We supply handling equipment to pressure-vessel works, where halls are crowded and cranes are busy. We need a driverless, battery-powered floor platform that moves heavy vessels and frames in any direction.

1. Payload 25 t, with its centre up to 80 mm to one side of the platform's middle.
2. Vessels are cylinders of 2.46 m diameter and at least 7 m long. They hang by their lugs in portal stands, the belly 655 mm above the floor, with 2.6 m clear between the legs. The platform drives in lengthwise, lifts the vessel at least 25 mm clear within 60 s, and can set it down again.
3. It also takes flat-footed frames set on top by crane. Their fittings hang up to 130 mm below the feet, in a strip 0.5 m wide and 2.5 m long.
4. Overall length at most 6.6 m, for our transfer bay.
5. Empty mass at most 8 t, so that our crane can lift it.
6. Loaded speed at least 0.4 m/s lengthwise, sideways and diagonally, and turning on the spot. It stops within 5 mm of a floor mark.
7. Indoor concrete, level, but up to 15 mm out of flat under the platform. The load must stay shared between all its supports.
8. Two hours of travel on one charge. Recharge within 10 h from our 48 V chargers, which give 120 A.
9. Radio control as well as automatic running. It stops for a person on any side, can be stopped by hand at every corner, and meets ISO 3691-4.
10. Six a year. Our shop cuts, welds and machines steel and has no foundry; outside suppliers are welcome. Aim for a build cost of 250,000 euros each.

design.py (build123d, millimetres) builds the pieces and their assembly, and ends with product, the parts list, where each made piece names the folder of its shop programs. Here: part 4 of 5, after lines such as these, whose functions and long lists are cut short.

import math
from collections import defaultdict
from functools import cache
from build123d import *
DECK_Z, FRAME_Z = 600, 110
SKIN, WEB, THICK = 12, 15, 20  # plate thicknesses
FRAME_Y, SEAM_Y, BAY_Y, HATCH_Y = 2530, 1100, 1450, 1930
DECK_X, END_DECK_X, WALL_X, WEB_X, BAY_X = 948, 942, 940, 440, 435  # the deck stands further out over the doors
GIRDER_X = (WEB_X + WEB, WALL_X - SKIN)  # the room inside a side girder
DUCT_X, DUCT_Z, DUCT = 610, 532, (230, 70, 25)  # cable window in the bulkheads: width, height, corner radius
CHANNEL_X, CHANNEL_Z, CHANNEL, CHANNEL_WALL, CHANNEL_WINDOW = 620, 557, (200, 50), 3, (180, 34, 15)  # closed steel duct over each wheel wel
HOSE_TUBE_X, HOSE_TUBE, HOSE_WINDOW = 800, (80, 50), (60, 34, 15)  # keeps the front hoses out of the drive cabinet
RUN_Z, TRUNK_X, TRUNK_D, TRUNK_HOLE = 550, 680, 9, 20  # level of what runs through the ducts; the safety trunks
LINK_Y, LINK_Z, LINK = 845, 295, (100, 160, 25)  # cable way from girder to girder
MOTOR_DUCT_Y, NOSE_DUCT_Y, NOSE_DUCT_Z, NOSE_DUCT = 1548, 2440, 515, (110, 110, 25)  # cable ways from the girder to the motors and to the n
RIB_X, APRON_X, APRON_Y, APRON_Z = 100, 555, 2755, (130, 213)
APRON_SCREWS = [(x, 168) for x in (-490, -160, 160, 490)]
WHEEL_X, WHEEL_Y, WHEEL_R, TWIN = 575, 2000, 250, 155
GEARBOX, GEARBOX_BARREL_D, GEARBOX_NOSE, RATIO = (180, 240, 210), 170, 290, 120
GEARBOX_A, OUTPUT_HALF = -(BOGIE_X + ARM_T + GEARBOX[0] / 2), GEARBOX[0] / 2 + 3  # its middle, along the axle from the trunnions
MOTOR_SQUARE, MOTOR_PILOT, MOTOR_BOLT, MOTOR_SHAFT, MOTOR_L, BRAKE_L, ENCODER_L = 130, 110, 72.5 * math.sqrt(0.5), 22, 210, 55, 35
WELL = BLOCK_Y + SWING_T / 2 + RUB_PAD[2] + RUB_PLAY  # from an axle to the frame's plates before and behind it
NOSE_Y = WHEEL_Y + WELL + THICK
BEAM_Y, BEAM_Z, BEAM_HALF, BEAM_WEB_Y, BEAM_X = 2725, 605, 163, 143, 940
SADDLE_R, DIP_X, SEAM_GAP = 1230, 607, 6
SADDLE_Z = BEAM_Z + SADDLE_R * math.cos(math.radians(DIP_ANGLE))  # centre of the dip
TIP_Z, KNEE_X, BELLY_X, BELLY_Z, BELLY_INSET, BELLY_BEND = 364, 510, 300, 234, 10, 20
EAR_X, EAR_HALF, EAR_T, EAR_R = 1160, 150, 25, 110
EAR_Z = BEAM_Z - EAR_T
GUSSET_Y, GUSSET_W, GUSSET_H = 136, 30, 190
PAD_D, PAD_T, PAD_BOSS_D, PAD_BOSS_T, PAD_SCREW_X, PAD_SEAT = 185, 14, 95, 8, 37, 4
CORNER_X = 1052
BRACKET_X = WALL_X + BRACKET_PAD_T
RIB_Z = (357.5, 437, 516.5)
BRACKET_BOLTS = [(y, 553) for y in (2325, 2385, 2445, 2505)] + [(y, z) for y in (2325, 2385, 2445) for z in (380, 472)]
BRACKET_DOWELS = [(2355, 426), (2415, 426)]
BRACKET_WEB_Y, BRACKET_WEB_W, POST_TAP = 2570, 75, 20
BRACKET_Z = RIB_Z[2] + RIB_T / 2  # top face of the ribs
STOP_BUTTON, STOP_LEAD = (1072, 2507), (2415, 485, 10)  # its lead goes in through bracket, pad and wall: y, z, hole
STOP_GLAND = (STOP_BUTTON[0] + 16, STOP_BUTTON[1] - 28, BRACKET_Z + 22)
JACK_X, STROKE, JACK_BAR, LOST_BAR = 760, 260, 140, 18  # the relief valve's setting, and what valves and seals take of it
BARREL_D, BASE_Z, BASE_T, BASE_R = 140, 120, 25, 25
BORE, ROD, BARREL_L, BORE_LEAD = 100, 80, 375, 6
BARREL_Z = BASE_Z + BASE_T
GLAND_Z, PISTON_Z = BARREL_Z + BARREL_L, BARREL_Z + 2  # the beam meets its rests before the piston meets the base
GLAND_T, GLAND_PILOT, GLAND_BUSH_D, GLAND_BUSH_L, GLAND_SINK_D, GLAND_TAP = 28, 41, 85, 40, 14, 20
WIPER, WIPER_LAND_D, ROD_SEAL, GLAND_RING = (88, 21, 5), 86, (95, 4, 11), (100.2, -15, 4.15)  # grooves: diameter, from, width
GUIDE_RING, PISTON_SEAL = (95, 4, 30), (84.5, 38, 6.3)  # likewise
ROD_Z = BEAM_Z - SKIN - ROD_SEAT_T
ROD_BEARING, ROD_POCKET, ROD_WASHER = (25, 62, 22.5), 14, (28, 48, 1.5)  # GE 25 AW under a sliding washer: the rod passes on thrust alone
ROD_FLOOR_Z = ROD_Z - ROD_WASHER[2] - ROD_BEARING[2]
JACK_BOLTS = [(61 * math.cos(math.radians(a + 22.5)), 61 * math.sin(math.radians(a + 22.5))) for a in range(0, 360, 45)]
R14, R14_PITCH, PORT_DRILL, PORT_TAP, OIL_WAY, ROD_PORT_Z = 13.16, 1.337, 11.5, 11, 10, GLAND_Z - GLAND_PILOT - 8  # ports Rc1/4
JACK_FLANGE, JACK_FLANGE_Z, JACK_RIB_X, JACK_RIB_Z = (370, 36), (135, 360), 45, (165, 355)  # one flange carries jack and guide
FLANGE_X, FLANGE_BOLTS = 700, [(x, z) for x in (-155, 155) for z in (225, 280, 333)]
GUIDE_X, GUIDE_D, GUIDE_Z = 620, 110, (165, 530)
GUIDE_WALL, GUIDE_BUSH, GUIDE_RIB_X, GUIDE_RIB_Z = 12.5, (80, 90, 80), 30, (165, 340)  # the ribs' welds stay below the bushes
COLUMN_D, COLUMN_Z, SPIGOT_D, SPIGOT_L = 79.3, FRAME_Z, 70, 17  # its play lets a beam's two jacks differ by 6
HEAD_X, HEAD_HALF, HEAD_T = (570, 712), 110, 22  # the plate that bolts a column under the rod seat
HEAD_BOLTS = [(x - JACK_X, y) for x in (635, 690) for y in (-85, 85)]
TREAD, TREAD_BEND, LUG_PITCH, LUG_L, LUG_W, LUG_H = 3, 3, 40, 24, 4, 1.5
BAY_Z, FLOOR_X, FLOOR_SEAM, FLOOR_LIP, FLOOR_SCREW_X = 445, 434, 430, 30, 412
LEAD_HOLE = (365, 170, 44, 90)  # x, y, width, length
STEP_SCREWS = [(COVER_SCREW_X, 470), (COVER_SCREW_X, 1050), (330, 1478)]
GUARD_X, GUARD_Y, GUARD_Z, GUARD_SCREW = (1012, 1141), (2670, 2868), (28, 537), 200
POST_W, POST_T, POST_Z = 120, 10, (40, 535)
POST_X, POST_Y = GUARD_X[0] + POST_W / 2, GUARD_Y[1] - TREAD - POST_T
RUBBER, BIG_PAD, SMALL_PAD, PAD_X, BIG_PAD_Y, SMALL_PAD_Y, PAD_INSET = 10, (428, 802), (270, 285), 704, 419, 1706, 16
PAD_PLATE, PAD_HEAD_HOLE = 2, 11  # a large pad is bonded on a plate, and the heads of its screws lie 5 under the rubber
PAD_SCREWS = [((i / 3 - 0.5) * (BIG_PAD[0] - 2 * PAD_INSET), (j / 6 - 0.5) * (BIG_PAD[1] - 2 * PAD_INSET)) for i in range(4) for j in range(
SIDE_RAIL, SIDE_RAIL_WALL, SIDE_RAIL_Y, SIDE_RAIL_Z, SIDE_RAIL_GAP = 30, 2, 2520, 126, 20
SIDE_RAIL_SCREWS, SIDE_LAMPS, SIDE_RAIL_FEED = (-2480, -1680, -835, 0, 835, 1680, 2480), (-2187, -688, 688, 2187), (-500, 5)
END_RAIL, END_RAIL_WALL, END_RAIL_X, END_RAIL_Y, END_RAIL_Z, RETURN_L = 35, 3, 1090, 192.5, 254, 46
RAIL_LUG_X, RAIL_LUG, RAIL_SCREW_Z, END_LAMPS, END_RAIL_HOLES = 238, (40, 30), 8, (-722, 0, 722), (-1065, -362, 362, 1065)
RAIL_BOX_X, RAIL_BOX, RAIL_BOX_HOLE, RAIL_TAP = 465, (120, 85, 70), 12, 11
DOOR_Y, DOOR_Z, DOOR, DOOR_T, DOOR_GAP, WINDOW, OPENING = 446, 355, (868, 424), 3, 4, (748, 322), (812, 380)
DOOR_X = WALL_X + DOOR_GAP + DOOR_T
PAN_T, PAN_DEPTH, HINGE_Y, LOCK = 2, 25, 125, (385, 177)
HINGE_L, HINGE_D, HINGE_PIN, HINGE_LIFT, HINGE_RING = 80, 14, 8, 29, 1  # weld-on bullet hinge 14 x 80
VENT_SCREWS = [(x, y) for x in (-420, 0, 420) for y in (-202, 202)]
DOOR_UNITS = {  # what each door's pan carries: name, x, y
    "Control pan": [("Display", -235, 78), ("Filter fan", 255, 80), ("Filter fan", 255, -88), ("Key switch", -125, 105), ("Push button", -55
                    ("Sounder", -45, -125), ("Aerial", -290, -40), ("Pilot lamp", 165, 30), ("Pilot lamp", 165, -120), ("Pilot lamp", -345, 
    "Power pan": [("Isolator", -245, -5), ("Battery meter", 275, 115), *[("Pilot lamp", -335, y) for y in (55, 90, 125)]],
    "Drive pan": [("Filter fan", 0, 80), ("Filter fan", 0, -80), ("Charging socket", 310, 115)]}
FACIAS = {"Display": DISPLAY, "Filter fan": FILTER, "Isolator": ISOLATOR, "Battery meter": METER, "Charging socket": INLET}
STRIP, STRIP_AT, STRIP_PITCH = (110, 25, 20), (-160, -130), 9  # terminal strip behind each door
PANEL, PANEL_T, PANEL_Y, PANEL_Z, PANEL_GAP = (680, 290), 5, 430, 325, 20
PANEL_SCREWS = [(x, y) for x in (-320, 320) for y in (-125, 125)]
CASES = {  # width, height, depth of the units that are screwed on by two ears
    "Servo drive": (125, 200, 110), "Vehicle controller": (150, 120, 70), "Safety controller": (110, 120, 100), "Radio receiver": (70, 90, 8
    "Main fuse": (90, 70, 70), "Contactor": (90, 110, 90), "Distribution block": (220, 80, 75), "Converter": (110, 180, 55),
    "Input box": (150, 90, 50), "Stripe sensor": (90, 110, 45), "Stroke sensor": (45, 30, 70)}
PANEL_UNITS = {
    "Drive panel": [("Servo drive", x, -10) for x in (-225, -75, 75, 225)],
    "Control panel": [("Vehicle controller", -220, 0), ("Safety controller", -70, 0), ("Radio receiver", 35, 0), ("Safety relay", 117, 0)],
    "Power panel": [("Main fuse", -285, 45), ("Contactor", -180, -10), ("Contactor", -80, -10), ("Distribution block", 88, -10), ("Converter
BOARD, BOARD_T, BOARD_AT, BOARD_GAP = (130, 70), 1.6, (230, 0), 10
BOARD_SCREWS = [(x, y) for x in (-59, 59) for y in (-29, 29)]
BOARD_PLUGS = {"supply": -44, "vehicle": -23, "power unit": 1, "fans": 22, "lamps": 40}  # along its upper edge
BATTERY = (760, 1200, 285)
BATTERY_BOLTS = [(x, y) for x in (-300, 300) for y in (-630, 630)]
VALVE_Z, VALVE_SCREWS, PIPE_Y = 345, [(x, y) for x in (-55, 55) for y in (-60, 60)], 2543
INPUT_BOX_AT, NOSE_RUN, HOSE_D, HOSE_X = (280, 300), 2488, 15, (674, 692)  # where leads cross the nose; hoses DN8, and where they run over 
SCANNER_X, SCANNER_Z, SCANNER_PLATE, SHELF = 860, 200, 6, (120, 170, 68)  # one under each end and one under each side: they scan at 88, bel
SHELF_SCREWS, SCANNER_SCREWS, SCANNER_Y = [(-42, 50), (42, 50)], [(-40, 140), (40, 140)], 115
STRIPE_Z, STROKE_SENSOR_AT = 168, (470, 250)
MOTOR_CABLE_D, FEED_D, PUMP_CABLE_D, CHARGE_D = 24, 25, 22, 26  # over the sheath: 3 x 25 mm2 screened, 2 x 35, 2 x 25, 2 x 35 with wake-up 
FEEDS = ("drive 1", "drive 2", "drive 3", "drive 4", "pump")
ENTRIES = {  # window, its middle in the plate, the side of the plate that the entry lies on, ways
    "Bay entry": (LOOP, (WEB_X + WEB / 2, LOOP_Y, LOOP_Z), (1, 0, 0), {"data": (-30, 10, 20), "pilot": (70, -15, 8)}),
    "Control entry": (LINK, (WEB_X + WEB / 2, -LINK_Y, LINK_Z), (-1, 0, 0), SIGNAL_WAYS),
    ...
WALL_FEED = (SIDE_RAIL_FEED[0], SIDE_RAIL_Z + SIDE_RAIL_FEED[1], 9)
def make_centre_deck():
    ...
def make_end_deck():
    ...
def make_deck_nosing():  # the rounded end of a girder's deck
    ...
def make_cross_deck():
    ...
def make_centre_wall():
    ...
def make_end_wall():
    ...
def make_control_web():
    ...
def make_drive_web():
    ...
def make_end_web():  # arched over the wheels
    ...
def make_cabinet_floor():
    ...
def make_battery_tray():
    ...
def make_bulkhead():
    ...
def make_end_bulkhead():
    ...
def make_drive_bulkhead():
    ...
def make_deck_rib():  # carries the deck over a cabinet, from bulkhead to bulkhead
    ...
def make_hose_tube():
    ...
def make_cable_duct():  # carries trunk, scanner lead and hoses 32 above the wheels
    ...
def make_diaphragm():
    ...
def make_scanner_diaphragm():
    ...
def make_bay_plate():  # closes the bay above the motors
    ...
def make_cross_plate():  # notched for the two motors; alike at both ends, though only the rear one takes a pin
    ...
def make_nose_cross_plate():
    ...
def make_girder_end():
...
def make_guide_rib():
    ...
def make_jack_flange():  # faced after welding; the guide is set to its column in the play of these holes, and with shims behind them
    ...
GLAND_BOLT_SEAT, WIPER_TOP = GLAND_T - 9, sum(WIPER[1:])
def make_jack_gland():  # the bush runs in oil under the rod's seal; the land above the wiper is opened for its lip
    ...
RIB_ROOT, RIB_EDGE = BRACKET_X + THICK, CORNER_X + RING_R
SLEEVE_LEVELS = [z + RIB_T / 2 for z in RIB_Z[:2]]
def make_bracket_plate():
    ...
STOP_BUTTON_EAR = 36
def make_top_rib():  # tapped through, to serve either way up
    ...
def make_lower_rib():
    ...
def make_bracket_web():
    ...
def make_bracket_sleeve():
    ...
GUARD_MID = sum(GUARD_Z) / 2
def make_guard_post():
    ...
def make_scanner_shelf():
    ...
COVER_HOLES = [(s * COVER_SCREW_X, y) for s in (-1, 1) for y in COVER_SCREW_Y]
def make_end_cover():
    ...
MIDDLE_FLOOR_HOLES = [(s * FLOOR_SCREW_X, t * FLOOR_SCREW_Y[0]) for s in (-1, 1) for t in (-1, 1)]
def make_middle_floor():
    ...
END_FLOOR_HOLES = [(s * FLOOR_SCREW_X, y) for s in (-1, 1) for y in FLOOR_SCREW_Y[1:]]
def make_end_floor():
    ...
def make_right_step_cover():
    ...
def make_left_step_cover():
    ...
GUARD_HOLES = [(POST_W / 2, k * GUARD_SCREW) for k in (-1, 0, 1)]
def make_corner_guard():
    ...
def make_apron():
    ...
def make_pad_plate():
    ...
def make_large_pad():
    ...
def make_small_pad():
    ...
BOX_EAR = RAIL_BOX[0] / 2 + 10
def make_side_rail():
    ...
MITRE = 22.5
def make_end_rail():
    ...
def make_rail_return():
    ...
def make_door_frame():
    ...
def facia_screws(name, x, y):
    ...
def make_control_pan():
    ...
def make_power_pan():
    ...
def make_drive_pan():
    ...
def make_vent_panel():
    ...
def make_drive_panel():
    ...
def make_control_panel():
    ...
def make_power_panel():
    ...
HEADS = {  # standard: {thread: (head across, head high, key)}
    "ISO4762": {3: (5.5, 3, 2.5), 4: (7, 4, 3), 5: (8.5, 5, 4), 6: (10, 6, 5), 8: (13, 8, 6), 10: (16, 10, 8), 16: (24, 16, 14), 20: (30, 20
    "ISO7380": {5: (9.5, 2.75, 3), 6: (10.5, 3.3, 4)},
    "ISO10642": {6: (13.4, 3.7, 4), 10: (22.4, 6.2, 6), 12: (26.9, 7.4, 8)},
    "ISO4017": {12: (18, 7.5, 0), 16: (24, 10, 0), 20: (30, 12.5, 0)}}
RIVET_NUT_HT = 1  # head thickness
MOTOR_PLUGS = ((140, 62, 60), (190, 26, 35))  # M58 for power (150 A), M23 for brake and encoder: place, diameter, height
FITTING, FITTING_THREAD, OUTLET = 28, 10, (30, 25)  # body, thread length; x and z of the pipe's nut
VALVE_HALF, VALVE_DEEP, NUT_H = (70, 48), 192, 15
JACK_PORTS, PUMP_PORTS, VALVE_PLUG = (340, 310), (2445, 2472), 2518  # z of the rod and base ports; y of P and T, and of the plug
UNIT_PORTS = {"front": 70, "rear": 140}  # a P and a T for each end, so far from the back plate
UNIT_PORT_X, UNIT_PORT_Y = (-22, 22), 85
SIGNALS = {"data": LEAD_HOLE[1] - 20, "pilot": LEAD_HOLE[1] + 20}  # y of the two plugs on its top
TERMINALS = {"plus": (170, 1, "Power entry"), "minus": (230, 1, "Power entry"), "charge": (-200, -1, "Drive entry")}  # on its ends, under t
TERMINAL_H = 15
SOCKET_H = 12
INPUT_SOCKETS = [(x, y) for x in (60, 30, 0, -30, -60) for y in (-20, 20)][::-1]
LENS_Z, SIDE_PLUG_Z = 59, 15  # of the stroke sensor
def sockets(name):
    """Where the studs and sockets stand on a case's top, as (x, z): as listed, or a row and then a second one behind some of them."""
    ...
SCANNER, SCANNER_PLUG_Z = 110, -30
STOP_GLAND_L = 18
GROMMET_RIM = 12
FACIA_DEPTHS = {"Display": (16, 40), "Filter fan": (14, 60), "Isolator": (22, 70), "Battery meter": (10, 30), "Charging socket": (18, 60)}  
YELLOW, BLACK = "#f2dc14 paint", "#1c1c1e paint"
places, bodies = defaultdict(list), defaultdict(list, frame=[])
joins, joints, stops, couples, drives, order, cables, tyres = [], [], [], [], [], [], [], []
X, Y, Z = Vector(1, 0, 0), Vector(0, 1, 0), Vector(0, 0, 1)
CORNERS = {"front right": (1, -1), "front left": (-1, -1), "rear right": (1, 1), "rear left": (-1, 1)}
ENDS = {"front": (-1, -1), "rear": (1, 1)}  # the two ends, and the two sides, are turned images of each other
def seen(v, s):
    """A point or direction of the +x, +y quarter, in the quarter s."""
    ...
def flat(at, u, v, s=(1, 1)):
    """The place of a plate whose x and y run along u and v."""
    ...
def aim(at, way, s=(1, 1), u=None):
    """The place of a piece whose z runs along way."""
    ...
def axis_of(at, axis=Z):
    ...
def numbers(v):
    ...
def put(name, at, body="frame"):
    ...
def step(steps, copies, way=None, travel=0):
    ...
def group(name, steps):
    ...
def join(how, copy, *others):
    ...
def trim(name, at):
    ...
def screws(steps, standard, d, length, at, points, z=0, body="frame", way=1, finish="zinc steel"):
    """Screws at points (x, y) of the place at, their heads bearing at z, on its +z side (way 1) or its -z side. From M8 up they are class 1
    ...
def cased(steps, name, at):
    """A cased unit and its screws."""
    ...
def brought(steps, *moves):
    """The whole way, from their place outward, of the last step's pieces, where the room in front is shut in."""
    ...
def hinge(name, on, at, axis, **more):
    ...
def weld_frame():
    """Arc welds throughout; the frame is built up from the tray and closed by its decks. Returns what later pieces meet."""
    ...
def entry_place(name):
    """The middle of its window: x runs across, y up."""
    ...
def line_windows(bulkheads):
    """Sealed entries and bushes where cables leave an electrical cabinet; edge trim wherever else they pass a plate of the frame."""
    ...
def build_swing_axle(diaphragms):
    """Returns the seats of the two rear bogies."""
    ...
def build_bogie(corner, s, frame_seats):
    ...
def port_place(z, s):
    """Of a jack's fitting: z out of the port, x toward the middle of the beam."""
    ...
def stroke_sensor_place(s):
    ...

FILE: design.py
def build_jack(corner, s):
    """Returns the barrel, the gland and the piston."""
    lift, ahead, steps, rod_steps, head = f"{corner.split()[0]} lift", seen(Y, s), [], [], []

    def up(z, x=JACK_X):
        return aim((x, BEAM_Y, z), Z, s, X * s[0] * s[1])

    def seal(steps, name, at, body="frame"):
        steps.append({"put": [put(name, at, body)], "in_place": "opened"})

    base = step(steps, put("Jack base", up(BASE_Z)))
    barrel = join("weld", step(steps, put("Jack barrel", up(BARREL_Z)), Z, 20), base)
    ribs = [join("weld", step(steps, put("Jack rib", flat((JACK_X + k * JACK_RIB_X, 0, 0), Y, Z, s)), -ahead, 20), barrel) for k in (-1, 1)]
    face = aim((FLANGE_X, FRAME_Y, 0), Y, s, -X * s[0] * s[1])
    plate = join("weld", step(steps, put("Jack flange", face), -ahead, 20), *ribs)
    ribs = [join("weld", step(steps, put("Guide rib", flat((GUIDE_X + k * GUIDE_RIB_X, 0, 0), Y, Z, s)), Z, 400), plate) for k in (-1, 1)]
    tube = join("weld", step(steps, put("Guide tube", up(GUIDE_Z[0], GUIDE_X)), ahead, 150), *ribs)
    for k in (2, 1):
        join("press", step(steps, put("Guide bush", up(GUIDE_Z[1] - k * GUIDE_BUSH[2], GUIDE_X)), Z, GUIDE_SEAT_L + 10), tube)
    piston = step(rod_steps, put("Jack piston", up(PISTON_Z), lift))
    seal(rod_steps, "Piston seal", up(PISTON_Z), lift)
    seal(rod_steps, "Guide ring", up(PISTON_Z + GUIDE_RING[1]), lift)
    step(steps, group(f"{corner} piston", rod_steps), Z, 380)
    gland = step(head, put("Jack gland", up(GLAND_Z)))
    join("press", step(head, put("Rod bush", up(GLAND_Z - GLAND_PILOT)), -Z, 55), gland)
    seal(head, "Rod seal", up(GLAND_Z))
    seal(head, "Rod wiper", up(GLAND_Z))
    seal(head, "Gland ring", up(GLAND_Z + GLAND_RING[1] + GLAND_RING[2] / 2))
    step(steps, group(f"{corner} gland", head), Z, 90)
    screws(steps, "ISO4762", 8, 35, up(GLAND_Z), JACK_BOLTS, GLAND_BOLT_SEAT)
    for name, z in (("Burst valve", BASE_Z + BASE_T / 2), ("Pipe elbow", ROD_PORT_Z)):
        step(steps, put(name, port_place(z, s)), -ahead, 15)
    step(order, group(f"{corner} jack", steps), ahead, 60)
    screws(order, "ISO4762", 20, 55, face, FLANGE_BOLTS, JACK_FLANGE[1])
    step(order, put("Rod bearing", up(ROD_FLOOR_Z), lift), Z, 60)
    step(order, put("Rod washer", up(ROD_Z - ROD_WASHER[2]), lift), Z, 60)
    cased(order, "Stroke sensor", stroke_sensor_place(s))
    return barrel, gland, piston


def build_corner(corner, s):
    """Bracket, guard and stop button. Returns the bolt that the lowered beam rests on."""
    out, ahead, steps, aside = seen(X, s), seen(Y, s), [], []
    back = step(steps, put("Bracket plate", flat((BRACKET_X + THICK / 2, 0, 0), Y, Z, s)))
    ribs = [join("weld", step(steps, put(name, flat((0, 0, z), X, Y, s)), ahead, 330), back) for name, z in zip(("Lower rib", "Lower rib", "Top rib"), RIB_Z)]
    for k in (0, 1):
        join("weld", step(steps, put("Bracket web", flat((RIB_ROOT + BRACKET_WEB_W / 2, BRACKET_WEB_Y, (RIB_Z[k] + RIB_Z[k + 1]) / 2), X, Z, s)), out, 120), *ribs[k:k + 2])
        join("weld", step(steps, put("Bracket sleeve", aim((CORNER_X, BEAM_Y, SLEEVE_LEVELS[k]), Z, s)), ahead, 220), back, *ribs[k:k + 2])
    face = aim((RIB_ROOT, 0, 0), X, s, Y * s[0] * s[1])
    step(order, group(f"{corner} bracket", steps), out, 30)
    screws(order, "ISO4762", 20, 60, face, [(y * s[0] * s[1], z) for y, z in BRACKET_BOLTS], finish=YELLOW)
    for dowel in step(order, [put("Dowel 16x50", aim((RIB_ROOT - 4, y, z), -X, s)) for y, z in BRACKET_DOWELS], out, 60):
        join("press", dowel, back)
    join("press", step(order, put("Stop lead bush", aim((RIB_ROOT, *STOP_LEAD[:2]), X, s)), out, 25), back)
    rest = step(aside, put("Rest bolt", aim((CORNER_X, BEAM_Y, EAR_Z - HEADS["ISO4017"][20][1]), Z, s)))  # set so that both ears bear
    step(aside, put("Rest nut", aim((CORNER_X, BEAM_Y, BRACKET_Z), Z, s)), -Z, 55)
    step(order, group(f"{corner} rest", aside), Z, 40)

    post = aim((POST_X, POST_Y, 0), Y, s, -X * s[0] * s[1])
    step(order, put("Guard post", post), ahead, 20)
    screws(order, "ISO10642", 10, 25, post, [(0, z) for z in RIB_Z[:2]], POST_T)
    guard = aim((GUARD_X[0], POST_Y + POST_T, GUARD_MID), Y, s, X)
    step(order, put("Corner guard", guard), ahead, 220)
    screws(order, "ISO7380", 5, 10, guard, GUARD_HOLES, TREAD)
    button = aim((*STOP_BUTTON, BRACKET_Z), Z, s, X)
    step(order, [put("Stop box", button), put("Stop gland", aim(STOP_GLAND, -Y, s, X)), put("Stop button", button, f"{corner} stop")], Z, 80)
    screws(order, "ISO4762", 4, 12, button, [(0, -STOP_BUTTON_EAR), (0, STOP_BUTTON_EAR)], 3)
    joints.append({"name": f"{corner} stop", "type": "slide", "on": "frame", "moves": f"{corner} stop", "at": numbers(button.position), "axis": [0, 0, -1], "range": [0, 5]})
    return rest


def shelf_places(e):
    """Of the scanner under this end, and of the one under the side."""
    return aim((0, NOSE_Y, SCANNER_Z), Z, e, X), aim((SCANNER_X, WHEEL_Y - WELL - THICK, SCANNER_Z), Z, e, -X)


def build_nose(end, e):
    for name, shelf in zip(("end", "side"), shelf_places(e)):
        steps = []
        step(steps, put("Scanner shelf", shelf))
        step(steps, put("Safety scanner", shelf * Pos(0, SCANNER_Y, 0)), -Z, 20)
        screws(steps, "ISO4762", 6, 16, shelf, SCANNER_SCREWS, SCANNER_PLATE)
        step(order, group(f"{end} {name} scanner", steps), -Z, 170)
        screws(order, "ISO4762", 8, 20, shelf * Rot(-90, 0, 0), [(x, -z) for x, z in SHELF_SCREWS], SCANNER_PLATE)
        brought(order, axis_of(shelf, Y) * 220, -Z * 300)
    face = aim((0, NOSE_Y, 0), Y, e, -X)
    step(order, put("Valve block", face * Pos(0, VALVE_Z, 0)), seen(Y, e), 200)
    screws(order, "ISO4762", 8, 25, face * Pos(0, VALVE_Z, 0), VALVE_SCREWS, 10)
    brought(order, seen(Y, e) * 260, Z * DECK_Z)
    cased(order, "Input box", face * Pos(-INPUT_BOX_AT[0], INPUT_BOX_AT[1], 0))
    cased(order, "Stripe sensor", aim((0, APRON_Y - SKIN, STRIPE_Z), -Y, e, Z))
    brought(order, seen(-Y, e) * 60, Z * DECK_Z)
    apron = aim((0, APRON_Y, 0), Y, e, -X)
    step(order, put("Apron", apron), seen(Y, e), 40)
    screws(order, "ISO7380", 6, 12, apron, APRON_SCREWS, TREAD)


def build_beam(end, e, jacks, rests):
    lift, steps, ahead, ears = f"{end} lift", [], seen(Y, e), []
    halves = ((1, e[1]), (-1, e[1]))

    def plate(name, at, way, *to):
        return join("weld", step(steps, put(name, at, lift), way, 60), *to)

    belly = step(steps, put("Beam belly", flat((0, BEAM_Y, BELLY_Z + BELLY_INSET + SKIN / 2), X, Y, e), lift))
    webs = [plate("Beam web", flat((0, BEAM_Y + k * (BEAM_WEB_Y - WEB / 2), 0), X, Z, e), ahead * k, belly) for k in (-1, 1)]
    saddle = plate("Beam saddle", flat((0, BEAM_Y, SADDLE_Z - SADDLE_R), X, Y, e), Z, *webs)
    for s in halves:
        seat = plate("Rod seat", aim((JACK_X, BEAM_Y, ROD_Z), Z, s, X), Z, *webs)
        top = plate("Beam top", flat((0, BEAM_Y, BEAM_Z - SKIN / 2), X, Y, s), Z, saddle, seat, *webs)
        tip = plate("Beam end", flat((BEAM_X + THICK / 2, BEAM_Y, 0), Y, Z, s), seen(X, s), top, *webs)
        ears.append(plate("Beam ear", flat((0, BEAM_Y, BEAM_Z - EAR_T / 2), X, Y, s), Z, tip))  # ear and top are bevelled, welded through to the end plate and ground flush
        for k in (-1, 1):
            plate("Ear gusset", flat((BEAM_X + THICK, BEAM_Y + k * GUSSET_Y, EAR_Z), X, Z, s), seen(X, s), tip, ears[-1])
        plate("Rail lug", aim((RAIL_LUG_X, BEAM_Y + BEAM_WEB_Y, END_RAIL_Z), Y, s, X), ahead, webs[1])
    for s, name in zip(halves, ("right", "left")):
        aside, at = [], aim((JACK_X, BEAM_Y, ROD_Z), Z, s, X)
        column = step(aside, put("Guide column", aim((GUIDE_X, BEAM_Y, COLUMN_Z), Z, s), lift))
        join("weld", step(aside, put("Column head", at, lift), Z, 30), column)
        step(steps, group(f"{end} {name} column", aside), -Z, 350)
        screws(steps, "ISO4762", 16, 45, at, HEAD_BOLTS, -HEAD_T, lift, -1)
    step(order, group(f"{end} beam", steps), Z, 520)
    for s in halves:
        step(order, put("Rod screw", aim((JACK_X, BEAM_Y, ROD_FLOOR_Z), Z, s), lift), Z, 100)
        at = aim((CORNER_X, BEAM_Y, BEAM_Z), Z, s, X)
        step(order, put("Corner disc", at, lift), Z, 20)
        screws(order, "ISO4762", 16, 25, at, [(0, 0)], PAD_SEAT, lift, finish="blackened steel")
        screws(order, "ISO10642", 6, 35, at, [(-PAD_SCREW_X, 0), (PAD_SCREW_X, 0)], PAD_TOP, lift, finish="blackened steel")

    steps = []
    at = flat((0, BEAM_Y + END_RAIL_Y, END_RAIL_Z), X, Y, e)
    rail = step(steps, put("End rail", at, lift))
    for turn in (0, 180):
        corner = at * Rot(0, turn, 0) * Pos(END_RAIL_X, 0, 0) * Rot(0, 0, -2 * MITRE)
        plate("Rail return", corner, axis_of(corner, X), rail)
    for lamp in step(steps, [put("Marker lamp", at * Pos(x, END_RAIL / 2, 0) * Rot(-90, 0, 0), lift) for x in END_LAMPS], ahead, 10):
        join("glue", lamp, rail)
    box = at * Pos(RAIL_BOX_X * e[0], 0, -END_RAIL / 2 - RIVET_NUT_HT)
    for nut in step(steps, [put("Rivet nut", box * Pos(x, 0, RIVET_NUT_HT) * Rot(180, 0, 0), lift) for x in (-BOX_EAR, BOX_EAR)], -Z, 15):
        join("crimp", nut, rail)
    step(steps, put("Rail box", box, lift), -Z, 10)
    screws(steps, "ISO4762", 5, 16, box, [(-BOX_EAR, 0), (BOX_EAR, 0)], -3, lift, -1)
    step(order, group(f"{end} rail", steps), ahead, 60)
    screws(order, "ISO4762", 5, 10, at * Rot(-90, 0, 0), [(s * RAIL_LUG_X, k * RAIL_SCREW_Z) for s in (-1, 1) for k in (-1, 1)], END_RAIL_WALL - END_RAIL / 2, lift)
    order[-1]["travel"] += END_RAIL

    joints.append({"name": lift, "type": "slide", "on": "frame", "moves": lift, "at": numbers(seen((0, BEAM_Y, EAR_Z), e)), "axis": [0, 0, 1], "range": [0, STROKE]})
    barrel, gland, piston = jacks[0]
    stops.extend([{"joint": lift, "at": 0, "between": [ears[0], rests[0]]}, {"joint": lift, "at": STROKE, "between": [piston, gland]}])
    force = round(len(jacks) * math.pi * BORE ** 2 / 4 * (JACK_BAR - LOST_BAR) / 10, -3)
    drives.append({"joint": lift, "by": [barrel, piston], "rated": force, "peak": force, "speed": 5, "brake": True})
    return saddle


DOORS = {"Control pan": (1, -1), "Power pan": (1, 1), "Drive pan": (-1, -1)}
CABINETS = {"Control panel": (1, -1), "Power panel": (1, 1), "Drive panel": (-1, -1), "Power unit": (-1, 1)}
HINGE_RISE = HINGE_D / 2 - DOOR_T - DOOR_GAP  # the barrel lies on the wall and touches the door's edge
HINGE_X = -DOOR[0] / 2 - math.sqrt((HINGE_D / 2) ** 2 - HINGE_RISE ** 2)
DOOR_SWING = {"Control pan": 177, "Power pan": 174, "Drive pan": 177}  # until it lies against the wall or the next door
DOOR_HANDS = {"Control pan": 1, "Power pan": 1, "Drive pan": -1}  # seen from outside: 1 is hinged on the left, -1 on the right


def upright(x, y, z, s):
    """A place on a wall of the quarter s: z points outward, y up."""
    return aim((x, y, z), X, s, Y * s[0] * s[1])


def door_place(name):
    return upright(DOOR_X, DOOR_Y, DOOR_Z, DOORS[name])


def hinge_places(name):
    return [door_place(name) * Pos(DOOR_HANDS[name] * HINGE_X, y, -DOOR_T - DOOR_GAP) for y in (-HINGE_Y, HINGE_Y)]


def panel_place(name):
    return upright(GIRDER_X[0] + PANEL_GAP, PANEL_Y, PANEL_Z, CABINETS[name])


def build_cabinet(name):
    at, steps = panel_place(name), []
    out = axis_of(at)
    step(steps, put(name, at))
    for unit, x, y in PANEL_UNITS.get(name, ()):
        cased(steps, unit, at * Pos(x, y, PANEL_T))
    if name == "Control panel":
        board = at * Pos(*BOARD_AT, PANEL_T + BOARD_GAP)
        step(steps, [put("Board spacer", board * Pos(x, y, -BOARD_GAP)) for x, y in BOARD_SCREWS], out, 10)
        step(steps, put("Output board", board), out, 10)
        screws(steps, "ISO4762", 3, 16, board, BOARD_SCREWS, BOARD_T)
    step(order, [put("Spacer", at * Pos(x, y, -PANEL_GAP)) for x, y in PANEL_SCREWS], out, 500)
    step(order, group(name.lower(), steps) if len(steps) > 1 else steps[0]["put"], out, 500)
    screws(order, "ISO4762", 8, 35, at, PANEL_SCREWS, PANEL_T if name in PANEL_UNITS else 6)


def build_door(name):
    door = name.lower().replace("pan", "door")
    at, steps, lock, hand = door_place(name), [], f"{door} lock", DOOR_HANDS[name]
    out, floor = axis_of(at), at * Pos(0, 0, -PAN_DEPTH)
    frame = step(steps, put("Door frame", at if hand > 0 else at * Pos(0, 0, -DOOR_T) * Rot(0, 180, 0), door))
    pan = join("weld", step(steps, put(name, floor * Pos(0, 0, -PAN_T), door), -out, 20), frame)
    for socket in step(steps, [put("Hinge socket", spot, door) for spot in hinge_places(name)], out, 20):
        join("weld", socket, frame)
    join("glue", step(steps, put("Door seal", at * Pos(0, 0, -DOOR_T), door), -out, 40), frame)
    for unit, x, y in DOOR_UNITS[name]:
        spot = floor * Pos(x, y, 0)
        parts = [put(unit, spot, door)]
        if unit == "Isolator":
            parts.append(put("Isolator handle", spot * Pos(0, 0, FACIA_DEPTHS[unit][0]), "isolator"))
            hinge("isolator", door, spot.position, out, range=[0, 90])
        step(steps, parts, out, 80)
        if unit in FACIAS:
            screws(steps, "ISO4762", 4, 8, spot, facia_screws(unit, 0, 0), -PAN_T, door, -1)
        else:
            step(steps, put("Panel nut", spot * Pos(0, 0, -PAN_T - 5), door), -out, 45)
    join("glue", step(steps, put("Terminal strip", floor * Pos(hand * STRIP_AT[0], STRIP_AT[1], -PAN_T), door), -out, 70), pan)
    keyhole = at * Pos(hand * LOCK[0], LOCK[1], 0)
    cam = keyhole * Rot(0, 0, 45 - 45 * hand)  # on the other hand it locks behind the opening's side, not its top
    step(steps, [put("Lock barrel", keyhole, door), put("Lock plug", cam, lock)], out, 30)
    step(steps, put("Lock nut", keyhole * Pos(0, 0, -DOOR_T - 3), door), -out, 30)
    step(steps, put("Lock cam", cam, lock), -out, 20)
    pivot = (at * Pos(hand * HINGE_X, 0, HINGE_RISE)).position
    step(order, [put("Hinge ring", spot) for spot in hinge_places(name)], Z, 35)
    order.append({"put": [group(door, steps)], "turn": {"at": numbers(pivot), "axis": [0, 0, -hand], "angle": 90}, "from": [0, 0, 1], "travel": 35})
    hinge(door, "frame", pivot, Z * -hand, range=[0, DOOR_SWING[name]], holds_by="hand")
    hinge(lock, door, keyhole.position, -out, range=[0, 90])


def build_outside(end_deck, wall):
    at = upright(WALL_X, DOOR_Y, DOOR_Z, CABINETS["Power unit"])
    step(order, put("Vent panel", at), -X, 20)
    screws(order, "ISO7380", 6, 12, at, VENT_SCREWS, DOOR_T)
    for side, e in zip(("left", "right"), ENDS.values()):
        steps, out = [], seen(X, e)
        at = flat((WALL_X + SIDE_RAIL_GAP + SIDE_RAIL / 2, 0, SIDE_RAIL_Z), -Y, X, e)
        face = at * Rot(-90, 0, 0)
        rail = step(steps, put("Side rail", at))
        for lamp in step(steps, [put("Marker lamp", face * Pos(x, 0, SIDE_RAIL / 2)) for x in SIDE_LAMPS], out, 10):
            join("glue", lamp, rail)
        y, z, _ = WALL_FEED
        join("press", step(steps, put("Lamp lead bush", aim((WALL_X + SIDE_RAIL_GAP, y, z), -X, e)), -out, 10), rail)
        join("press", step(order, put("Lamp lead bush", aim((WALL_X, y, z), X, e)), out, 10), wall[e[0]])
        step(order, [put("Spacer", face * Pos(x, 0, -SIDE_RAIL / 2 - SIDE_RAIL_GAP)) for x in SIDE_RAIL_SCREWS], out, 30)
        step(order, group(f"{side} rail", steps), out, 200)
        screws(order, "ISO4762", 8, 35, face, [(x, 0) for x in SIDE_RAIL_SCREWS], SIDE_RAIL_WALL - SIDE_RAIL / 2)
    at = Pos(0, 0, FRAME_Z + SKIN)
    step(order, put("Battery", at), Z, 500)
    screws(order, "ISO4017", 12, 20, at, BATTERY_BOLTS, 8)

    def lid(name, at, holes, length=12):
        step(order, put(name, at), Z, 170)
        screws(order, "ISO7380", 6, length, at, holes, TREAD)

    lid("Middle floor", Pos(0, 0, BAY_Z), MIDDLE_FLOOR_HOLES, 10)
    trim("Floor grommet", Pos(*LEAD_HOLE[:2], BAY_Z))
    for e in ENDS.values():
        lid("End floor", flat((0, 0, BAY_Z), X, Y, e), END_FLOOR_HOLES, 10)
        at = flat((0, 0, DECK_Z), X, Y, e)
        lid("Right step cover", at, STEP_SCREWS)
        lid("Left step cover", at, [(-x, y) for x, y in STEP_SCREWS])
        lid("End cover", at, COVER_HOLES)
    for s in CORNERS.values():
        at = Pos(seen((PAD_X, BIG_PAD_Y, DECK_Z), s))
        plate = step(order, put("Pad plate", at), Z, 10)
        join("glue", step(order, put("Large pad", at * Pos(0, 0, PAD_PLATE)), Z, 10), plate)
        screws(order, "ISO7380", 5, 12, at, PAD_SCREWS, PAD_PLATE)
        join("glue", step(order, put("Small pad", Pos(seen((PAD_X, SMALL_PAD_Y, DECK_Z), s))), Z, 10), end_deck[s])

# Supply rails
#   48 V, 400 A: battery with its own fuse and contactor > main fuse > two contactors in series > distribution block, with the return
#     straight to the block (120 mm2, under the bay floor; laminated bars between the units). The main switch on the door works the
#     battery's contactor through the pilot lead: switched off, or with that lead torn, the battery's terminals are dead.
#     From the block's branch fuses: four servo drives, 68 A each and 136 A peak (2 x 35 mm2); the power unit, 80 A (2 x 25 mm2).
#   48 V, 120 A: charging socket in the drive door > the battery's own charge port (2 x 35 mm2 with two wake-up cores). The charger
#     wakes the management unit, which closes that port: a flat pack charges with the doors shut and the main switch off.
#     The socket's two plug-in switches go to the safety controller, which holds the safety relay off while a plug is in.
#   48 V, 12 A: fused tap ahead of the first contactor > converter > return to the block, so the controls outlast a stop.
#   24 V, 20 A (15 A used): converter > power door, and > safety controller > safety relay, output board, both input boxes and the
#     vehicle controller, which feeds the radio and the control door. The radio's aerial stands on that door; its two stop contacts go
#     to the safety controller. Only the battery's data and pilot leads, armoured and fused at 2 A, loop through the open bay.
# Each motor: power cable (3 x 25 mm2) from its drive; a second cable carries its encoder to the drive, and its brake, 24 V 0.9 A,
#   which the drive switches and clamps at 60 V so that it shuts within 40 ms.
# One cable runs from drive to drive: the safety relay feeds both channels of safe torque off and the brakes' supply (3.6 A) into
#   one end, and the vehicle controller's fieldbus enters at the other.
# Each input box reads two stop buttons and two scanners in two channels, two stroke sensors, the stripe sensor and the valve block's
#   pressure sensors; its safe outputs switch the block's valves (0.8 A each) and the end lamps. One trunk joins it to the safety controller.
# The output board, 24 V 3 A, has no safety task: it feeds the power unit's starter relay (0.5 A) and unloading valve (0.8 A), the
#   side lamps and the drive cabinet's fans.
# A stop button, a scanner, the radio's stop or a lost link makes the safety controller drop the safety relay's two channels and the
#   boxes' outputs: both contactors open (0.5 A a coil), the drives lose their torque, the brakes close and the valves shut. The relay's
#   and the contactors' mirror contacts are read back, and a welded one bars the restart.
# Oil: pump > hoses DN8 with swivel nuts, 250 bar > valve block at each end > 4/3 valve > flow divider > counterbalance valve > steel
#   pipes with cutting rings > burst valve > under the piston; the rod sides return to the tank. Reversed, the pump drives the beams down.
#   The counterbalance valves hold the load; the levelling poppets keep the four strokes equal. The safety controller stops a beam that
#   takes 25 bar more than the other, long before that beam alone could tip the platform. It also bars lifting and travel, and leaves only
#   lowering, while one side's jacks take 20 bar more than the other's or their mean is over 90 bar: the front wheels bear no more.
def lead(d, points, s=(1, 1), start="frame", end="frame", finish="black rubber"):
    """A cable along straight runs, its corners rounded to four diameters where there is room."""
    points = [seen(point, s) for point in points]
    ways = [(b - a).normalized() for a, b in zip(points, points[1:])]
    runs = [(b - a).length for a, b in zip(points, points[1:])]
    wants = [0, *[4 * d * math.tan(math.radians(a.get_angle(b)) / 2) for a, b in zip(ways, ways[1:])], 0]
    backs = [0, *[wants[k] * min(1, *[0.98 * runs[j] / (wants[j] + wants[j + 1] + 1e-6) for j in (k - 1, k)]) for k in range(1, len(ways))], 0]
    through = [[start, points[0], ways[0]]]
    for k in range(1, len(ways)):
        if backs[k] > 0.1:
            through += [[body, points[k] + way * sign * backs[k], way] for way, sign, body in ((ways[k - 1], -1, start if k == 1 else None), (ways[k], 1, end if k == len(ways) - 1 else None))]
    through.append([end, points[-1], ways[-1]])
    cables.append({"d": d, "finish": finish, "through": [[body or (start if start == end else "frame"), numbers(at), numbers(way)] for body, at, way in through]})


def plug(panel, unit, k, n=0):
    """The top of socket k on the n-th unit of that name."""
    _, x, y = [entry for entry in PANEL_UNITS[panel] if entry[0] == unit][n]
    along, out = sockets(unit)[k]
    return (panel_place(panel) * Pos(x + along, y + CASES[unit][1] / 2 + SOCKET_H, PANEL_T + out)).position


def over(at, z, x=None, dy=0):
    return Vector(at.X if x is None else x, at.Y + dy, z)


def entry(name, key):
    """Where a lead passes a cable entry's window, and its diameter."""
    across, up, d = ENTRIES[name][3][key]
    return (entry_place(name) * Pos(across, up, 0)).position, d


def lay_wheel_cables():
    for n, (corner, s) in enumerate(CORNERS.items()):
        for k, (kind, (along, _, high)) in enumerate(zip(("motor", "encoder"), MOTOR_PLUGS)):
            (x, _, z), d = entry("Motor entry" if s[1] < 0 else "Feed entry", f"{corner.split()[1]} {kind}")
            start = plug("Drive panel", "Servo drive", k if s[1] < 0 else 1 - k, 3 - n)
            end = seen((WHEEL_X + GEARBOX_A, WHEEL_Y - GEARBOX_NOSE - along, WHEEL_R + MOTOR_SQUARE / 2 + high), s)
            lead(d, [start, over(start, z), over(start, z, x, s[1] * 115), (x, end.Y, z), over(end, z), end], end=f"{corner} bogie")


def lay_pipes(end, e):
    for k, (x, y) in enumerate(zip(UNIT_PORT_X, PUMP_PORTS)):
        pump, inlet = (panel_place("Power unit") * Pos(x * e[1], UNIT_PORT_Y, UNIT_PORTS[end])).position, seen((0, y, VALVE_Z + VALVE_HALF[1] + NUT_H), e)
        x, low, wide = -HOSE_X[k], 487 - 9 * e[1], -HOSE_TUBE_X + 10 - 20 * k  # wide: round the cables
        way = [pump, over(pump, low), over(pump, low, wide), (wide, PANEL_Y + 150 * e[1], RUN_Z)]
        way += [(wide, -SEAM_Y, RUN_Z), (x, -SEAM_Y - 200, RUN_Z)] if e[1] < 0 else [(x, PANEL_Y + 350, RUN_Z)]
        lead(HOSE_D, [*way, over(inlet, RUN_Z, x), over(inlet, RUN_Z), inlet])
    for side in (1, -1):
        rod_end, base_end = [(port_place(z, (1, 1)) * Pos(OUTLET[0], 0, OUTLET[1])).position for z in (ROD_PORT_Z, BASE_Z + BASE_T / 2)]
        between, low = (GUIDE_X + GUIDE_RIB_X + JACK_X - JACK_RIB_X) / 2, GUIDE_RIB_Z[0] - 12  # down between the ribs, then under the guide's
        for way, x, z in zip(([rod_end, over(rod_end, rod_end.Z, between), over(rod_end, low, between)], [base_end]), (395, 370), JACK_PORTS):
            turn = over(way[-1], way[-1].Z, x)
            lead(10, [*way, turn, (x, 2520, turn.Z), (x, 2520, z), (250, PIPE_Y, z), (VALVE_HALF[0] + NUT_H, PIPE_Y, z)], (side, e[1]), finish="zinc steel")


def lay_end_cables(end, e):
    lift, grey = f"{end} lift", {"finish": "grey rubber"}
    inputs = [Vector(INPUT_BOX_AT[0] - x, NOSE_Y + CASES["Input box"][2] + SOCKET_H, INPUT_BOX_AT[1] + y) for x, y in INPUT_SOCKETS]

    def to_box(k, z):
        """From a run across the nose to socket k; 0 and 1 are the outermost."""
        socket = inputs[k]
        return [(socket.X, NOSE_RUN, z), (socket.X, NOSE_RUN - 15 * ((socket.Z > INPUT_BOX_AT[1]) == (z > socket.Z)), socket.Z), socket]

    for side, stop_socket, stroke_socket in ((1, 2, 1), (-1, 6, 9)):
        def own(points):
            return [seen(point, (side, 1)) for point in points]

        stop, z = (STOP_GLAND[0], STOP_GLAND[1] - STOP_GLAND_L, STOP_GLAND[2]), STOP_LEAD[1]
        lead(6, own([stop, (stop[0], 2436, stop[2]), (1112, 2418, 535), (1100, *STOP_LEAD[:2]), (WEB_X - 20, *STOP_LEAD[:2]), (380, NOSE_RUN, z)]) + to_box(stop_socket, z), e, **grey)
        (x, z), y = STROKE_SENSOR_AT, FRAME_Y + SIDE_PLUG_Z
        lead(6, own([(x - CASES["Stroke sensor"][0] / 2 - SOCKET_H, y, z), (400, y, z)]) + [(inputs[stroke_socket].X, y, z), *to_box(stroke_socket, z)], e, **grey)
    ahead, beside = [(shelf * Pos(0, SCANNER_Y + SCANNER / 2 + SOCKET_H, SCANNER_PLUG_Z)).position for shelf in shelf_places((1, 1))]
    lead(6, [ahead, over(ahead, ahead.Z, dy=25), over(ahead, 220, 50, 20), over(ahead, 220, inputs[7].X, 20), *to_box(7, 220)], e, **grey)
    x, z = CHANNEL_X + 10, RUN_Z
    lead(6, [beside, over(beside, beside.Z, dy=-40), over(beside, 480, dy=-40), over(beside, 480, x, -40), (x, 1598, 480), (x, 1598, z), (x, NOSE_DUCT_Y - 20, z),
             (WEB_X - 20, NOSE_DUCT_Y - 20, z), (380, NOSE_RUN, 510), *to_box(0, 510)], e, **grey)
    stripe = Vector(-CASES["Stripe sensor"][1] / 2 - SOCKET_H, APRON_Y - SKIN - CASES["Stripe sensor"][2] / 2, STRIPE_Z + sockets("Stripe sensor")[-1][0])
    lead(5, [stripe, over(stripe, stripe.Z, -87), over(stripe, 226, -87, -50), over(stripe, 226, inputs[5].X, -50), *to_box(5, 226)], e, **grey)
    lead(5, [(0, VALVE_PLUG, VALVE_Z + VALVE_HALF[1] + NUT_H), (0, VALVE_PLUG, 460), (120, NOSE_RUN, 460), *to_box(8, 460)], e, **grey)
    rail_y = BEAM_Y + END_RAIL_Y
    back = (RAIL_BOX_X, rail_y + 5 - RAIL_BOX[2] / 2, END_RAIL_Z - 60)
    loop = [back, (RAIL_BOX_X, 2830, back[2]), (RAIL_BOX_X, 2790, 265), (RAIL_BOX_X, 2700, 265), (365, 2560, 250)]  # slack for the stroke and no more: it hangs above the scanners' plane, tied where it crosses a nose rib
    lead(7, [seen(point, (e[0], 1)) for point in loop] + [(inputs[3].X, 2560, 250), *to_box(3, 250)], e, start=lift)
    for k, x in enumerate(END_LAMPS):
        y, foot = rail_y + 3 * (1 - k), RAIL_BOX_X * e[0]
        lead(2.5, [(foot, y, END_RAIL_Z - END_RAIL / 2), (foot, y, END_RAIL_Z), (x, y, END_RAIL_Z), (x, rail_y + END_RAIL / 2 - 4, END_RAIL_Z)], e, lift, lift)
    trunk, home = [seen(point, e) for point in to_box(4, 525)][::-1], plug("Control panel", "Safety controller", int(e[1] > 0))
    x, y, z = TRUNK_X, e[1] * NOSE_DUCT_Y, RUN_Z
    lead(TRUNK_D, [*trunk, (380, trunk[-1].Y, 525), (WEB_X - 20, y, z), (x, y, z), over(home, z, x), over(home, z), home], **grey)


def lay_cabinet_cables():
    grey = {"finish": "grey rubber"}

    def power(unit, k, n=0):
        return plug("Power panel", unit, k, n)

    def control(unit, k):
        return plug("Control panel", unit, k)

    def hop(d, a, b, z, **more):
        lead(d, [a, over(a, z), over(b, z), b], **more)

    def board(name):
        return (panel_place("Control panel") * Pos(BOARD_AT[0] + BOARD_PLUGS[name], BOARD_AT[1] + BOARD[1] / 2, PANEL_T + BOARD_GAP + BOARD_T + 5)).position

    def behind(pan, n, more=0):
        unit, x, y = DOOR_UNITS[pan][n]
        return (door_place(pan) * Pos(x, y, -PAN_DEPTH - more - (FACIA_DEPTHS[unit][1] if unit in FACIAS else 40))).position

    def strip(pan, k=0, more=0):
        return (door_place(pan) * Pos(DOOR_HANDS[pan] * (STRIP_AT[0] + STRIP_PITCH * (k - 5.5)), STRIP_AT[1], -PAN_DEPTH - PAN_T - STRIP[2] - more)).position

    def from_battery(name):
        """From a terminal on its end, under the floor, to the entry."""
        x, end, through = TERMINALS[name]
        at, _ = entry(through, name)
        return [Vector(x, end * (BATTERY[1] / 2 + TERMINAL_H), at.Z), over(at, at.Z, x)]

    for name, home, x in (("plus", power("Main fuse", 0), 670), ("minus", power("Distribution block", 1), 640)):
        way = from_battery(name)
        lead(20, [*way, over(way[-1], way[-1].Z, x), over(way[-1], 520, x), over(home, 520, x), over(home, 520), home])
    top, clear = FRAME_Z + SKIN + BATTERY[2] + TERMINAL_H, BAY_Z + TREAD + GROMMET_RIM
    foot, (at, d), home = Vector(LEAD_HOLE[0], SIGNALS["data"], top), entry("Bay entry", "data"), control("Vehicle controller", 0)
    lead(d, [foot, over(foot, clear), over(foot, at.Z), over(at, at.Z, foot.X), over(at, at.Z, 620), over(home, at.Z, 620, 120), over(home, at.Z), home])
    foot, (at, d) = Vector(LEAD_HOLE[0], SIGNALS["pilot"], top), entry("Bay entry", "pilot")
    lead(d, [strip("Power pan", 1), strip("Power pan", 1, 130), (750, 110, 180), (700, 500, 180), (700, 200, 515), (700, -60, 515), over(at, at.Z, 700), over(at, at.Z, 400),
             over(foot, at.Z, 400, -70), over(foot, at.Z), over(foot, clear), foot], start="power door", finish="light grey rubber")
    for a, b in ((power("Main fuse", 1), power("Contactor", 0)), (power("Contactor", 1), power("Contactor", 0, 1)), (power("Contactor", 1, 1), power("Distribution block", 0))):
        hop(5, a, b, max(a.Z, b.Z) + 25, finish="red rubber")
    hop(9, power("Contactor", 3), power("Converter", 0), 485)
    a, b = power("Distribution block", 1), power("Converter", 1)
    lead(9, [a, over(a, 468, dy=45), over(b, 468), b])
    for n, name in enumerate(FEEDS):
        start, ((_, y, z), d) = power("Distribution block", (2, 4, 5, 6, 7)[n]), entry("Power entry", name)
        x, top = 810 - 28 * n, 495 - 27 * (n in (2, 4))
        way = [start, over(start, top), over(start, top, x), (x, y, top), (x, y, z)]
        if name == "pump":
            home = (panel_place("Power unit") * Pos(-165, 85, 110)).position
            lead(d, [*way, (-520, y, z), (-520, y, 490), over(home, 490, dy=100), over(home, 490), home])
        else:
            home, ((x, _, high), _) = plug("Drive panel", "Servo drive", 2, n), entry("Feed entry", name)
            lead(d, [*way, (x, y, z), (x, y, high), over(home, high, x, 115), over(home, high), home])
    for k, (start, home) in enumerate(((power("Converter", 3), control("Safety controller", 2)), (power("Contactor", 2), control("Safety relay", 1)), (power("Contactor", 2, 1), control("Safety relay", 2)))):
        x, z = DUCT_X - 10 + 25 * k, DUCT_Z + 7
        lead(8, [start, over(start, z), over(start, z, x), over(home, z, x), over(home, z), home], **grey)
    hop(7, control("Safety controller", 3), control("Safety relay", 0), 440, **grey)
    hop(7, control("Safety controller", 5), board("supply"), 452, **grey)
    hop(7, control("Vehicle controller", 3), board("vehicle"), 464, **grey)
    hop(6, control("Vehicle controller", 2), control("Radio receiver", 0), 425, **grey)
    hop(6, control("Radio receiver", 2), control("Safety controller", 6), 425, **grey)  # its two stop contacts
    hop(7, control("Vehicle controller", 4), control("Safety controller", 4), 440, **grey)

    def across(start, name, top):
        """From the control cabinet, under the floor, to the drive cabinet."""
        (_, y, z), _ = entry("Control entry", name)
        x = 630 if z > LINK_Z + 30 else 660
        return [start, over(start, top), over(start, top, x), (x, y, top), (x, y, z), (20 - x, y, z)]

    bus_in, bus_out = [[plug("Drive panel", "Servo drive", k, n) for n in (3, 2, 1, 0)] for k in (3, 4)]
    way = across(control("Safety relay", 3), "stop", 475)
    lead(9, [*way, (*way[-1][:2], 475), over(bus_in[0], 475), bus_in[0]], **grey)
    for a, b in zip(bus_out, bus_in[1:]):
        lead(7, [a, over(a, 460), over(b, 460, a.X, -60), over(b, 460), b], **grey)
    way, home = across(control("Vehicle controller", 5), "bus", 445), bus_out[-1]
    lead(7, [*way, (*way[-1][:2], 490), over(home, 490, dy=-480), over(home, 490), home], **grey)
    way, home, (at, d) = across(board("power unit"), "starter", 435), (panel_place("Power unit") * Pos(-140, 85, 95)).position, entry("Feed entry", "starter")
    lead(d, [*way, (*way[-1][:2], 480), (at.X, -760, at.Z), (at.X, home.Y - 100, at.Z), over(home, 470), home], **grey)
    for pan, units in DOOR_UNITS.items():
        door = pan.lower().replace("pan", "door")
        for n, (unit, *_) in enumerate(units):
            deep = DOORS[pan][0] * (DOOR_X - PAN_DEPTH - 95 - 4 * (n % 3))
            a, b = behind(pan, n), strip(pan, n + 2)
            if unit == "Aerial":
                home = control("Radio receiver", 1)
                lead(5, [a, behind(pan, n, 100), (720, -790, 190), (660, -600, 190), (660, home.Y, 415), over(home, 415), home], start=door)
            elif unit == "Charging socket":  # both leads hang in a loop for the door's swing
                way = from_battery("charge")
                lead(CHARGE_D, [a, behind(pan, n, 130), (-730, -560, 400), (-730, -560, 220), (-690, way[-1].Y, way[-1].Z), *way[::-1]], start=door)
                a, way = a + Y * 32, across(control("Safety controller", 7), "interlock", 488)
                lead(6, [a, a + X * 100, (-765, -540, 400), (-765, -540, 220), (-720, way[-1][1], way[-1][2]), *way[-2::-1]], start=door, **grey)
            else:
                lead(4, [a, (deep, a.Y, a.Z), (deep, b.Y, b.Z), b], start=door, end=door, **grey)
    home = control("Vehicle controller", 1)
    lead(9, [strip("Control pan"), strip("Control pan", 0, 130), (720, -740, 170), (680, -700, 240), (680, -700, 500), over(home, 500), home], start="control door", **grey)
    home = power("Converter", 2)
    lead(6, [strip("Power pan"), strip("Power pan", 0, 130), (760, 90, 160), (700, 600, 160), (600, 780, 440), over(home, 460), home], start="power door", **grey)
    way = across(board("fans"), "fans", 465)
    lead(6, [strip("Drive pan"), strip("Drive pan", 0, 110), (-790, -400, 160), (-680, -500, 160), (-680, way[-1][1], 160), (-680, *way[-1][1:]), *way[-2::-1]], start="drive door", **grey)
    for e in ENDS.values():
        middle, face = WALL_X + SIDE_RAIL_GAP + SIDE_RAIL / 2, WALL_X + SIDE_RAIL_GAP + SIDE_RAIL - 4
        y, z = WALL_FEED[:2]
        feed = [seen(point, e) for point in ((860, y, 150), (900, y, z), (middle, y, z), (middle, SIDE_LAMPS[1], SIDE_RAIL_Z), (face, SIDE_LAMPS[1], SIDE_RAIL_Z))]
        start, (at, _) = board("lamps"), entry("Feed entry", "lamps")
        way = [start, over(start, 420), over(start, 420, 600), (620, y, 150)] if e[0] > 0 else [*across(start, "lamps", 455), (at.X, -LINK_Y, at.Z), (at.X, 100, at.Z), (-830, 200, 480), (-830, -y, 150)]
        lead(3, way + feed, **grey)
        for a, b in zip(SIDE_LAMPS, SIDE_LAMPS[1:]):
            lead(2.5, [(face, a, SIDE_RAIL_Z), (middle - 2, a, SIDE_RAIL_Z), (middle - 2, a + 40, SIDE_RAIL_Z - 9), (middle - 2, b - 40, SIDE_RAIL_Z - 9), (middle - 2, b, SIDE_RAIL_Z), (face, b, SIDE_RAIL_Z)], e)


def lay_cables():
    lay_wheel_cables()
    for end, e in ENDS.items():
        lay_pipes(end, e)
        lay_end_cables(end, e)
    lay_cabinet_cables()


def lay_out():
    seats, diaphragms, end_deck, wall, bulkheads = weld_frame()
    line_windows(bulkheads)
    seats |= build_swing_axle(diaphragms)
    for corner, s in CORNERS.items():
        build_bogie(corner, s, seats[s])
    saddles = []
    for end, e in ENDS.items():
        corners = [(corner, s) for corner, s in CORNERS.items() if corner.startswith(end)]
        jacks = [build_jack(*corner) for corner in corners]
        build_nose(end, e)
        saddles.append(build_beam(end, e, jacks, [build_corner(*corner) for corner in corners]))
    for name in CABINETS:
        build_cabinet(name)
    for name in DOORS:
        build_door(name)
    build_outside(end_deck, wall)
    lay_cables()
    return saddles


if __name__ == "__main__":
    saddles = lay_out()
    assembly = Compound(children=[
        *[at * make_battery_tray() for at in places["Battery tray"]],  # Battery tray
        *[at * make_control_web() for at in places["Control web"]],  # Control web
        *[at * make_drive_web() for at in places["Drive web"]],  # Drive web
        *[at * make_end_web() for at in places["End web"]],  # End web
        *[at * make_bay_plate() for at in places["Bay plate"]],  # Bay plate
        *[at * make_cross_plate() for at in places["Cross plate"]],  # Cross plate
        *[at * make_nose_cross_plate() for at in places["Nose cross plate"]],  # Nose cross plate
        *[at * make_cabinet_floor() for at in places["Cabinet floor"]],  # Cabinet floor
        *[at * make_bulkhead() for at in places["Bulkhead"]],  # Bulkhead
        *[at * make_diaphragm() for at in places["Diaphragm"]],  # Diaphragm
        *[at * make_scanner_diaphragm() for at in places["Scanner diaphragm"]],  # Scanner diaphragm
        *[at * make_girder_end() for at in places["Girder end"]],  # Girder end
        *[at * make_girder_shelf() for at in places["Girder shelf"]],  # Girder shelf
        *[at * make_end_bulkhead() for at in places["End bulkhead"]],  # End bulkhead
        *[at * make_drive_bulkhead() for at in places["Drive bulkhead"]],  # Drive bulkhead
        *[at * make_hose_tube() for at in places["Hose tube"]],  # Hose tube
        *[at * make_cable_duct() for at in places["Cable duct"]],  # Cable duct
        *[at * make_seat_gusset() for at in places["Seat gusset"]],  # Seat gusset
        *[at * make_deck_rib() for at in places["Deck rib"]],  # Deck rib
        *[at * make_centre_wall() for at in places["Centre wall"]],  # Centre wall
        *[at * make_end_wall() for at in places["End wall"]],  # End wall
        *[at * make_centre_deck() for at in places["Centre deck"]],  # Centre deck
        *[at * make_end_deck() for at in places["End deck"]],  # End deck
        *[at * make_deck_nosing() for at in places["Deck nosing"]],  # Deck nosing
        *[at * make_cross_deck() for at in places["Cross deck"]],  # Cross deck
        *[at * make_nose_rib() for at in places["Nose rib"]],  # Nose rib
        *[at * make_nose_plate() for at in places["Nose plate"]],  # Nose plate
        *[at * make_nose_bar() for at in places["Nose bar"]],  # Nose bar
        *[at * make_ledge() for at in places["Ledge"]],  # Ledge
        *[at * make_lifting_sleeve() for at in places["Lifting sleeve"]],  # Lifting sleeve
        *[at * make_bracket_pad() for at in places["Bracket pad"]],  # Bracket pad
        *[at * make_trunnion_seat() for at in places["Trunnion seat"]],  # Trunnion seat
        *[at * make_beam_web() for at in places["Beam web"]],  # Beam web
        *[at * make_beam_saddle() for at in places["Beam saddle"]],  # Beam saddle
        *[at * make_beam_top() for at in places["Beam top"]],  # Beam top
        *[at * make_beam_belly() for at in places["Beam belly"]],  # Beam belly
        *[at * make_rod_seat() for at in places["Rod seat"]],  # Rod seat
        *[at * make_beam_end() for at in places["Beam end"]],  # Beam end
        *[at * make_beam_ear() for at in places["Beam ear"]],  # Beam ear
        *[at * make_ear_gusset() for at in places["Ear gusset"]],  # Ear gusset
        *[at * make_rail_lug() for at in places["Rail lug"]],  # Rail lug
        *[at * make_bracket_plate() for at in places["Bracket plate"]],  # Bracket plate
        *[at * make_top_rib() for at in places["Top rib"]],  # Top rib
        *[at * make_lower_rib() for at in places["Lower rib"]],  # Lower rib
        *[at * make_bracket_web() for at in places["Bracket web"]],  # Bracket web
        *[at * make_bracket_sleeve() for at in places["Bracket sleeve"]],  # Bracket sleeve
        *[at * make_bogie_wall() for at in places["Bogie wall"]],  # Bogie wall
        *[at * make_drive_wall() for at in places["Drive wall"]],  # Drive wall
        *[at * make_bogie_side() for at in places["Bogie side"]],  # Bogie side
        *[at * make_trunnion() for at in places["Trunnion"]],  # Trunnion
        *[at * make_bearing_cap() for at in places["Bearing cap"]],  # Bearing cap
        *[at * make_trunnion_block() for at in places["Trunnion block"]],  # Trunnion block
        *[at * make_torque_arm() for at in places["Torque arm"]],  # Torque arm
        *[at * make_swing_plate() for at in places["Swing plate"]],  # Swing plate
        *[at * make_swing_seat() for at in places["Swing seat"]],  # Swing seat
        *[at * make_swing_tube() for at in places["Swing tube"]],  # Swing tube
        *[at * make_pin_keeper() for at in places["Pin keeper"]],  # Pin keeper
        *[at * make_jack_base() for at in places["Jack base"]],  # Jack base
        *[at * make_jack_barrel() for at in places["Jack barrel"]],  # Jack barrel
        *[at * make_jack_rib() for at in places["Jack rib"]],  # Jack rib
        *[at * make_jack_flange() for at in places["Jack flange"]],  # Jack flange
        *[at * make_guide_tube() for at in places["Guide tube"]],  # Guide tube
        *[at * make_guide_rib() for at in places["Guide rib"]],  # Guide rib
        *[at * make_column_head() for at in places["Column head"]],  # Column head
        *[at * make_guard_post() for at in places["Guard post"]],  # Guard post
        *[at * make_scanner_shelf() for at in places["Scanner shelf"]],  # Scanner shelf
        *[at * make_door_frame() for at in places["Door frame"]],  # Door frame
        *[at * make_control_pan() for at in places["Control pan"]],  # Control pan
        *[at * make_power_pan() for at in places["Power pan"]],  # Power pan
        *[at * make_drive_pan() for at in places["Drive pan"]],  # Drive pan
        *[at * make_vent_panel() for at in places["Vent panel"]],  # Vent panel
        *[at * make_drive_panel() for at in places["Drive panel"]],  # Drive panel
        *[at * make_control_panel() for at in places["Control panel"]],  # Control panel
        *[at * make_power_panel() for at in places["Power panel"]],  # Power panel
        *[at * make_pad_plate() for at in places["Pad plate"]],  # Pad plate
        *[at * make_end_cover() for at in places["End cover"]],  # End cover
        *[at * make_middle_floor() for at in places["Middle floor"]],  # Middle floor
        *[at * make_end_floor() for at in places["End floor"]],  # End floor
        *[at * make_right_step_cover() for at in places["Right step cover"]],  # Right step cover
        *[at * make_left_step_cover() for at in places["Left step cover"]],  # Left step cover
        *[at * make_corner_guard() for at in places["Corner guard"]],  # Corner guard
        *[at * make_apron() for at in places["Apron"]],  # Apron
        *[at * make_side_rail() for at in places["Side rail"]],  # Side rail
        *[at * make_end_rail() for at in places["End rail"]],  # End rail
        *[at * make_rail_return() for at in places["Rail return"]],  # Rail return
        *[at * make_large_pad() for at in places["Large pad"]],  # Large pad
        *[at * make_small_pad() for at in places["Small pad"]],  # Small pad
        *[at * make_left_wheel_disc() for at in places["Left wheel disc"]],  # Left wheel disc
        *[at * make_right_wheel_disc() for at in places["Right wheel disc"]],  # Right wheel disc
        *[at * make_wheel_hub() for at in places["Wheel hub"]],  # Wheel hub
        *[at * make_idle_hub() for at in places["Idle hub"]],  # Idle hub
        *[at * make_shaft_cap() for at in places["Shaft cap"]],  # Shaft cap
        *[at * make_jack_gland() for at in places["Jack gland"]],  # Jack gland
        *[at * make_shaft_washer() for at in places["Shaft washer"]],  # Shaft washer
        *[at * make_shaft_spacer() for at in places["Shaft spacer"]],  # Shaft spacer
        *[at * make_corner_disc() for at in places["Corner disc"]],  # Corner disc
        *[at * make_roller_core() for at in places["Roller core"]],  # Roller core
        *[at * make_roller_tyre() for at in places["Roller tyre"]],  # Roller tyre
        *[at * make_rub_pad() for at in places["Rub pad"]],  # Rub pad
        *[at * make_roller_pin() for at in places["Roller pin"]],  # Roller pin
        *[at * make_roller_sleeve() for at in places["Roller sleeve"]],  # Roller sleeve
        *[at * make_thrust_ring() for at in places["Thrust ring"]],  # Thrust ring
        *[at * make_drive_shaft() for at in places["Drive shaft"]],  # Drive shaft
        *[at * make_swing_pin() for at in places["Swing pin"]],  # Swing pin
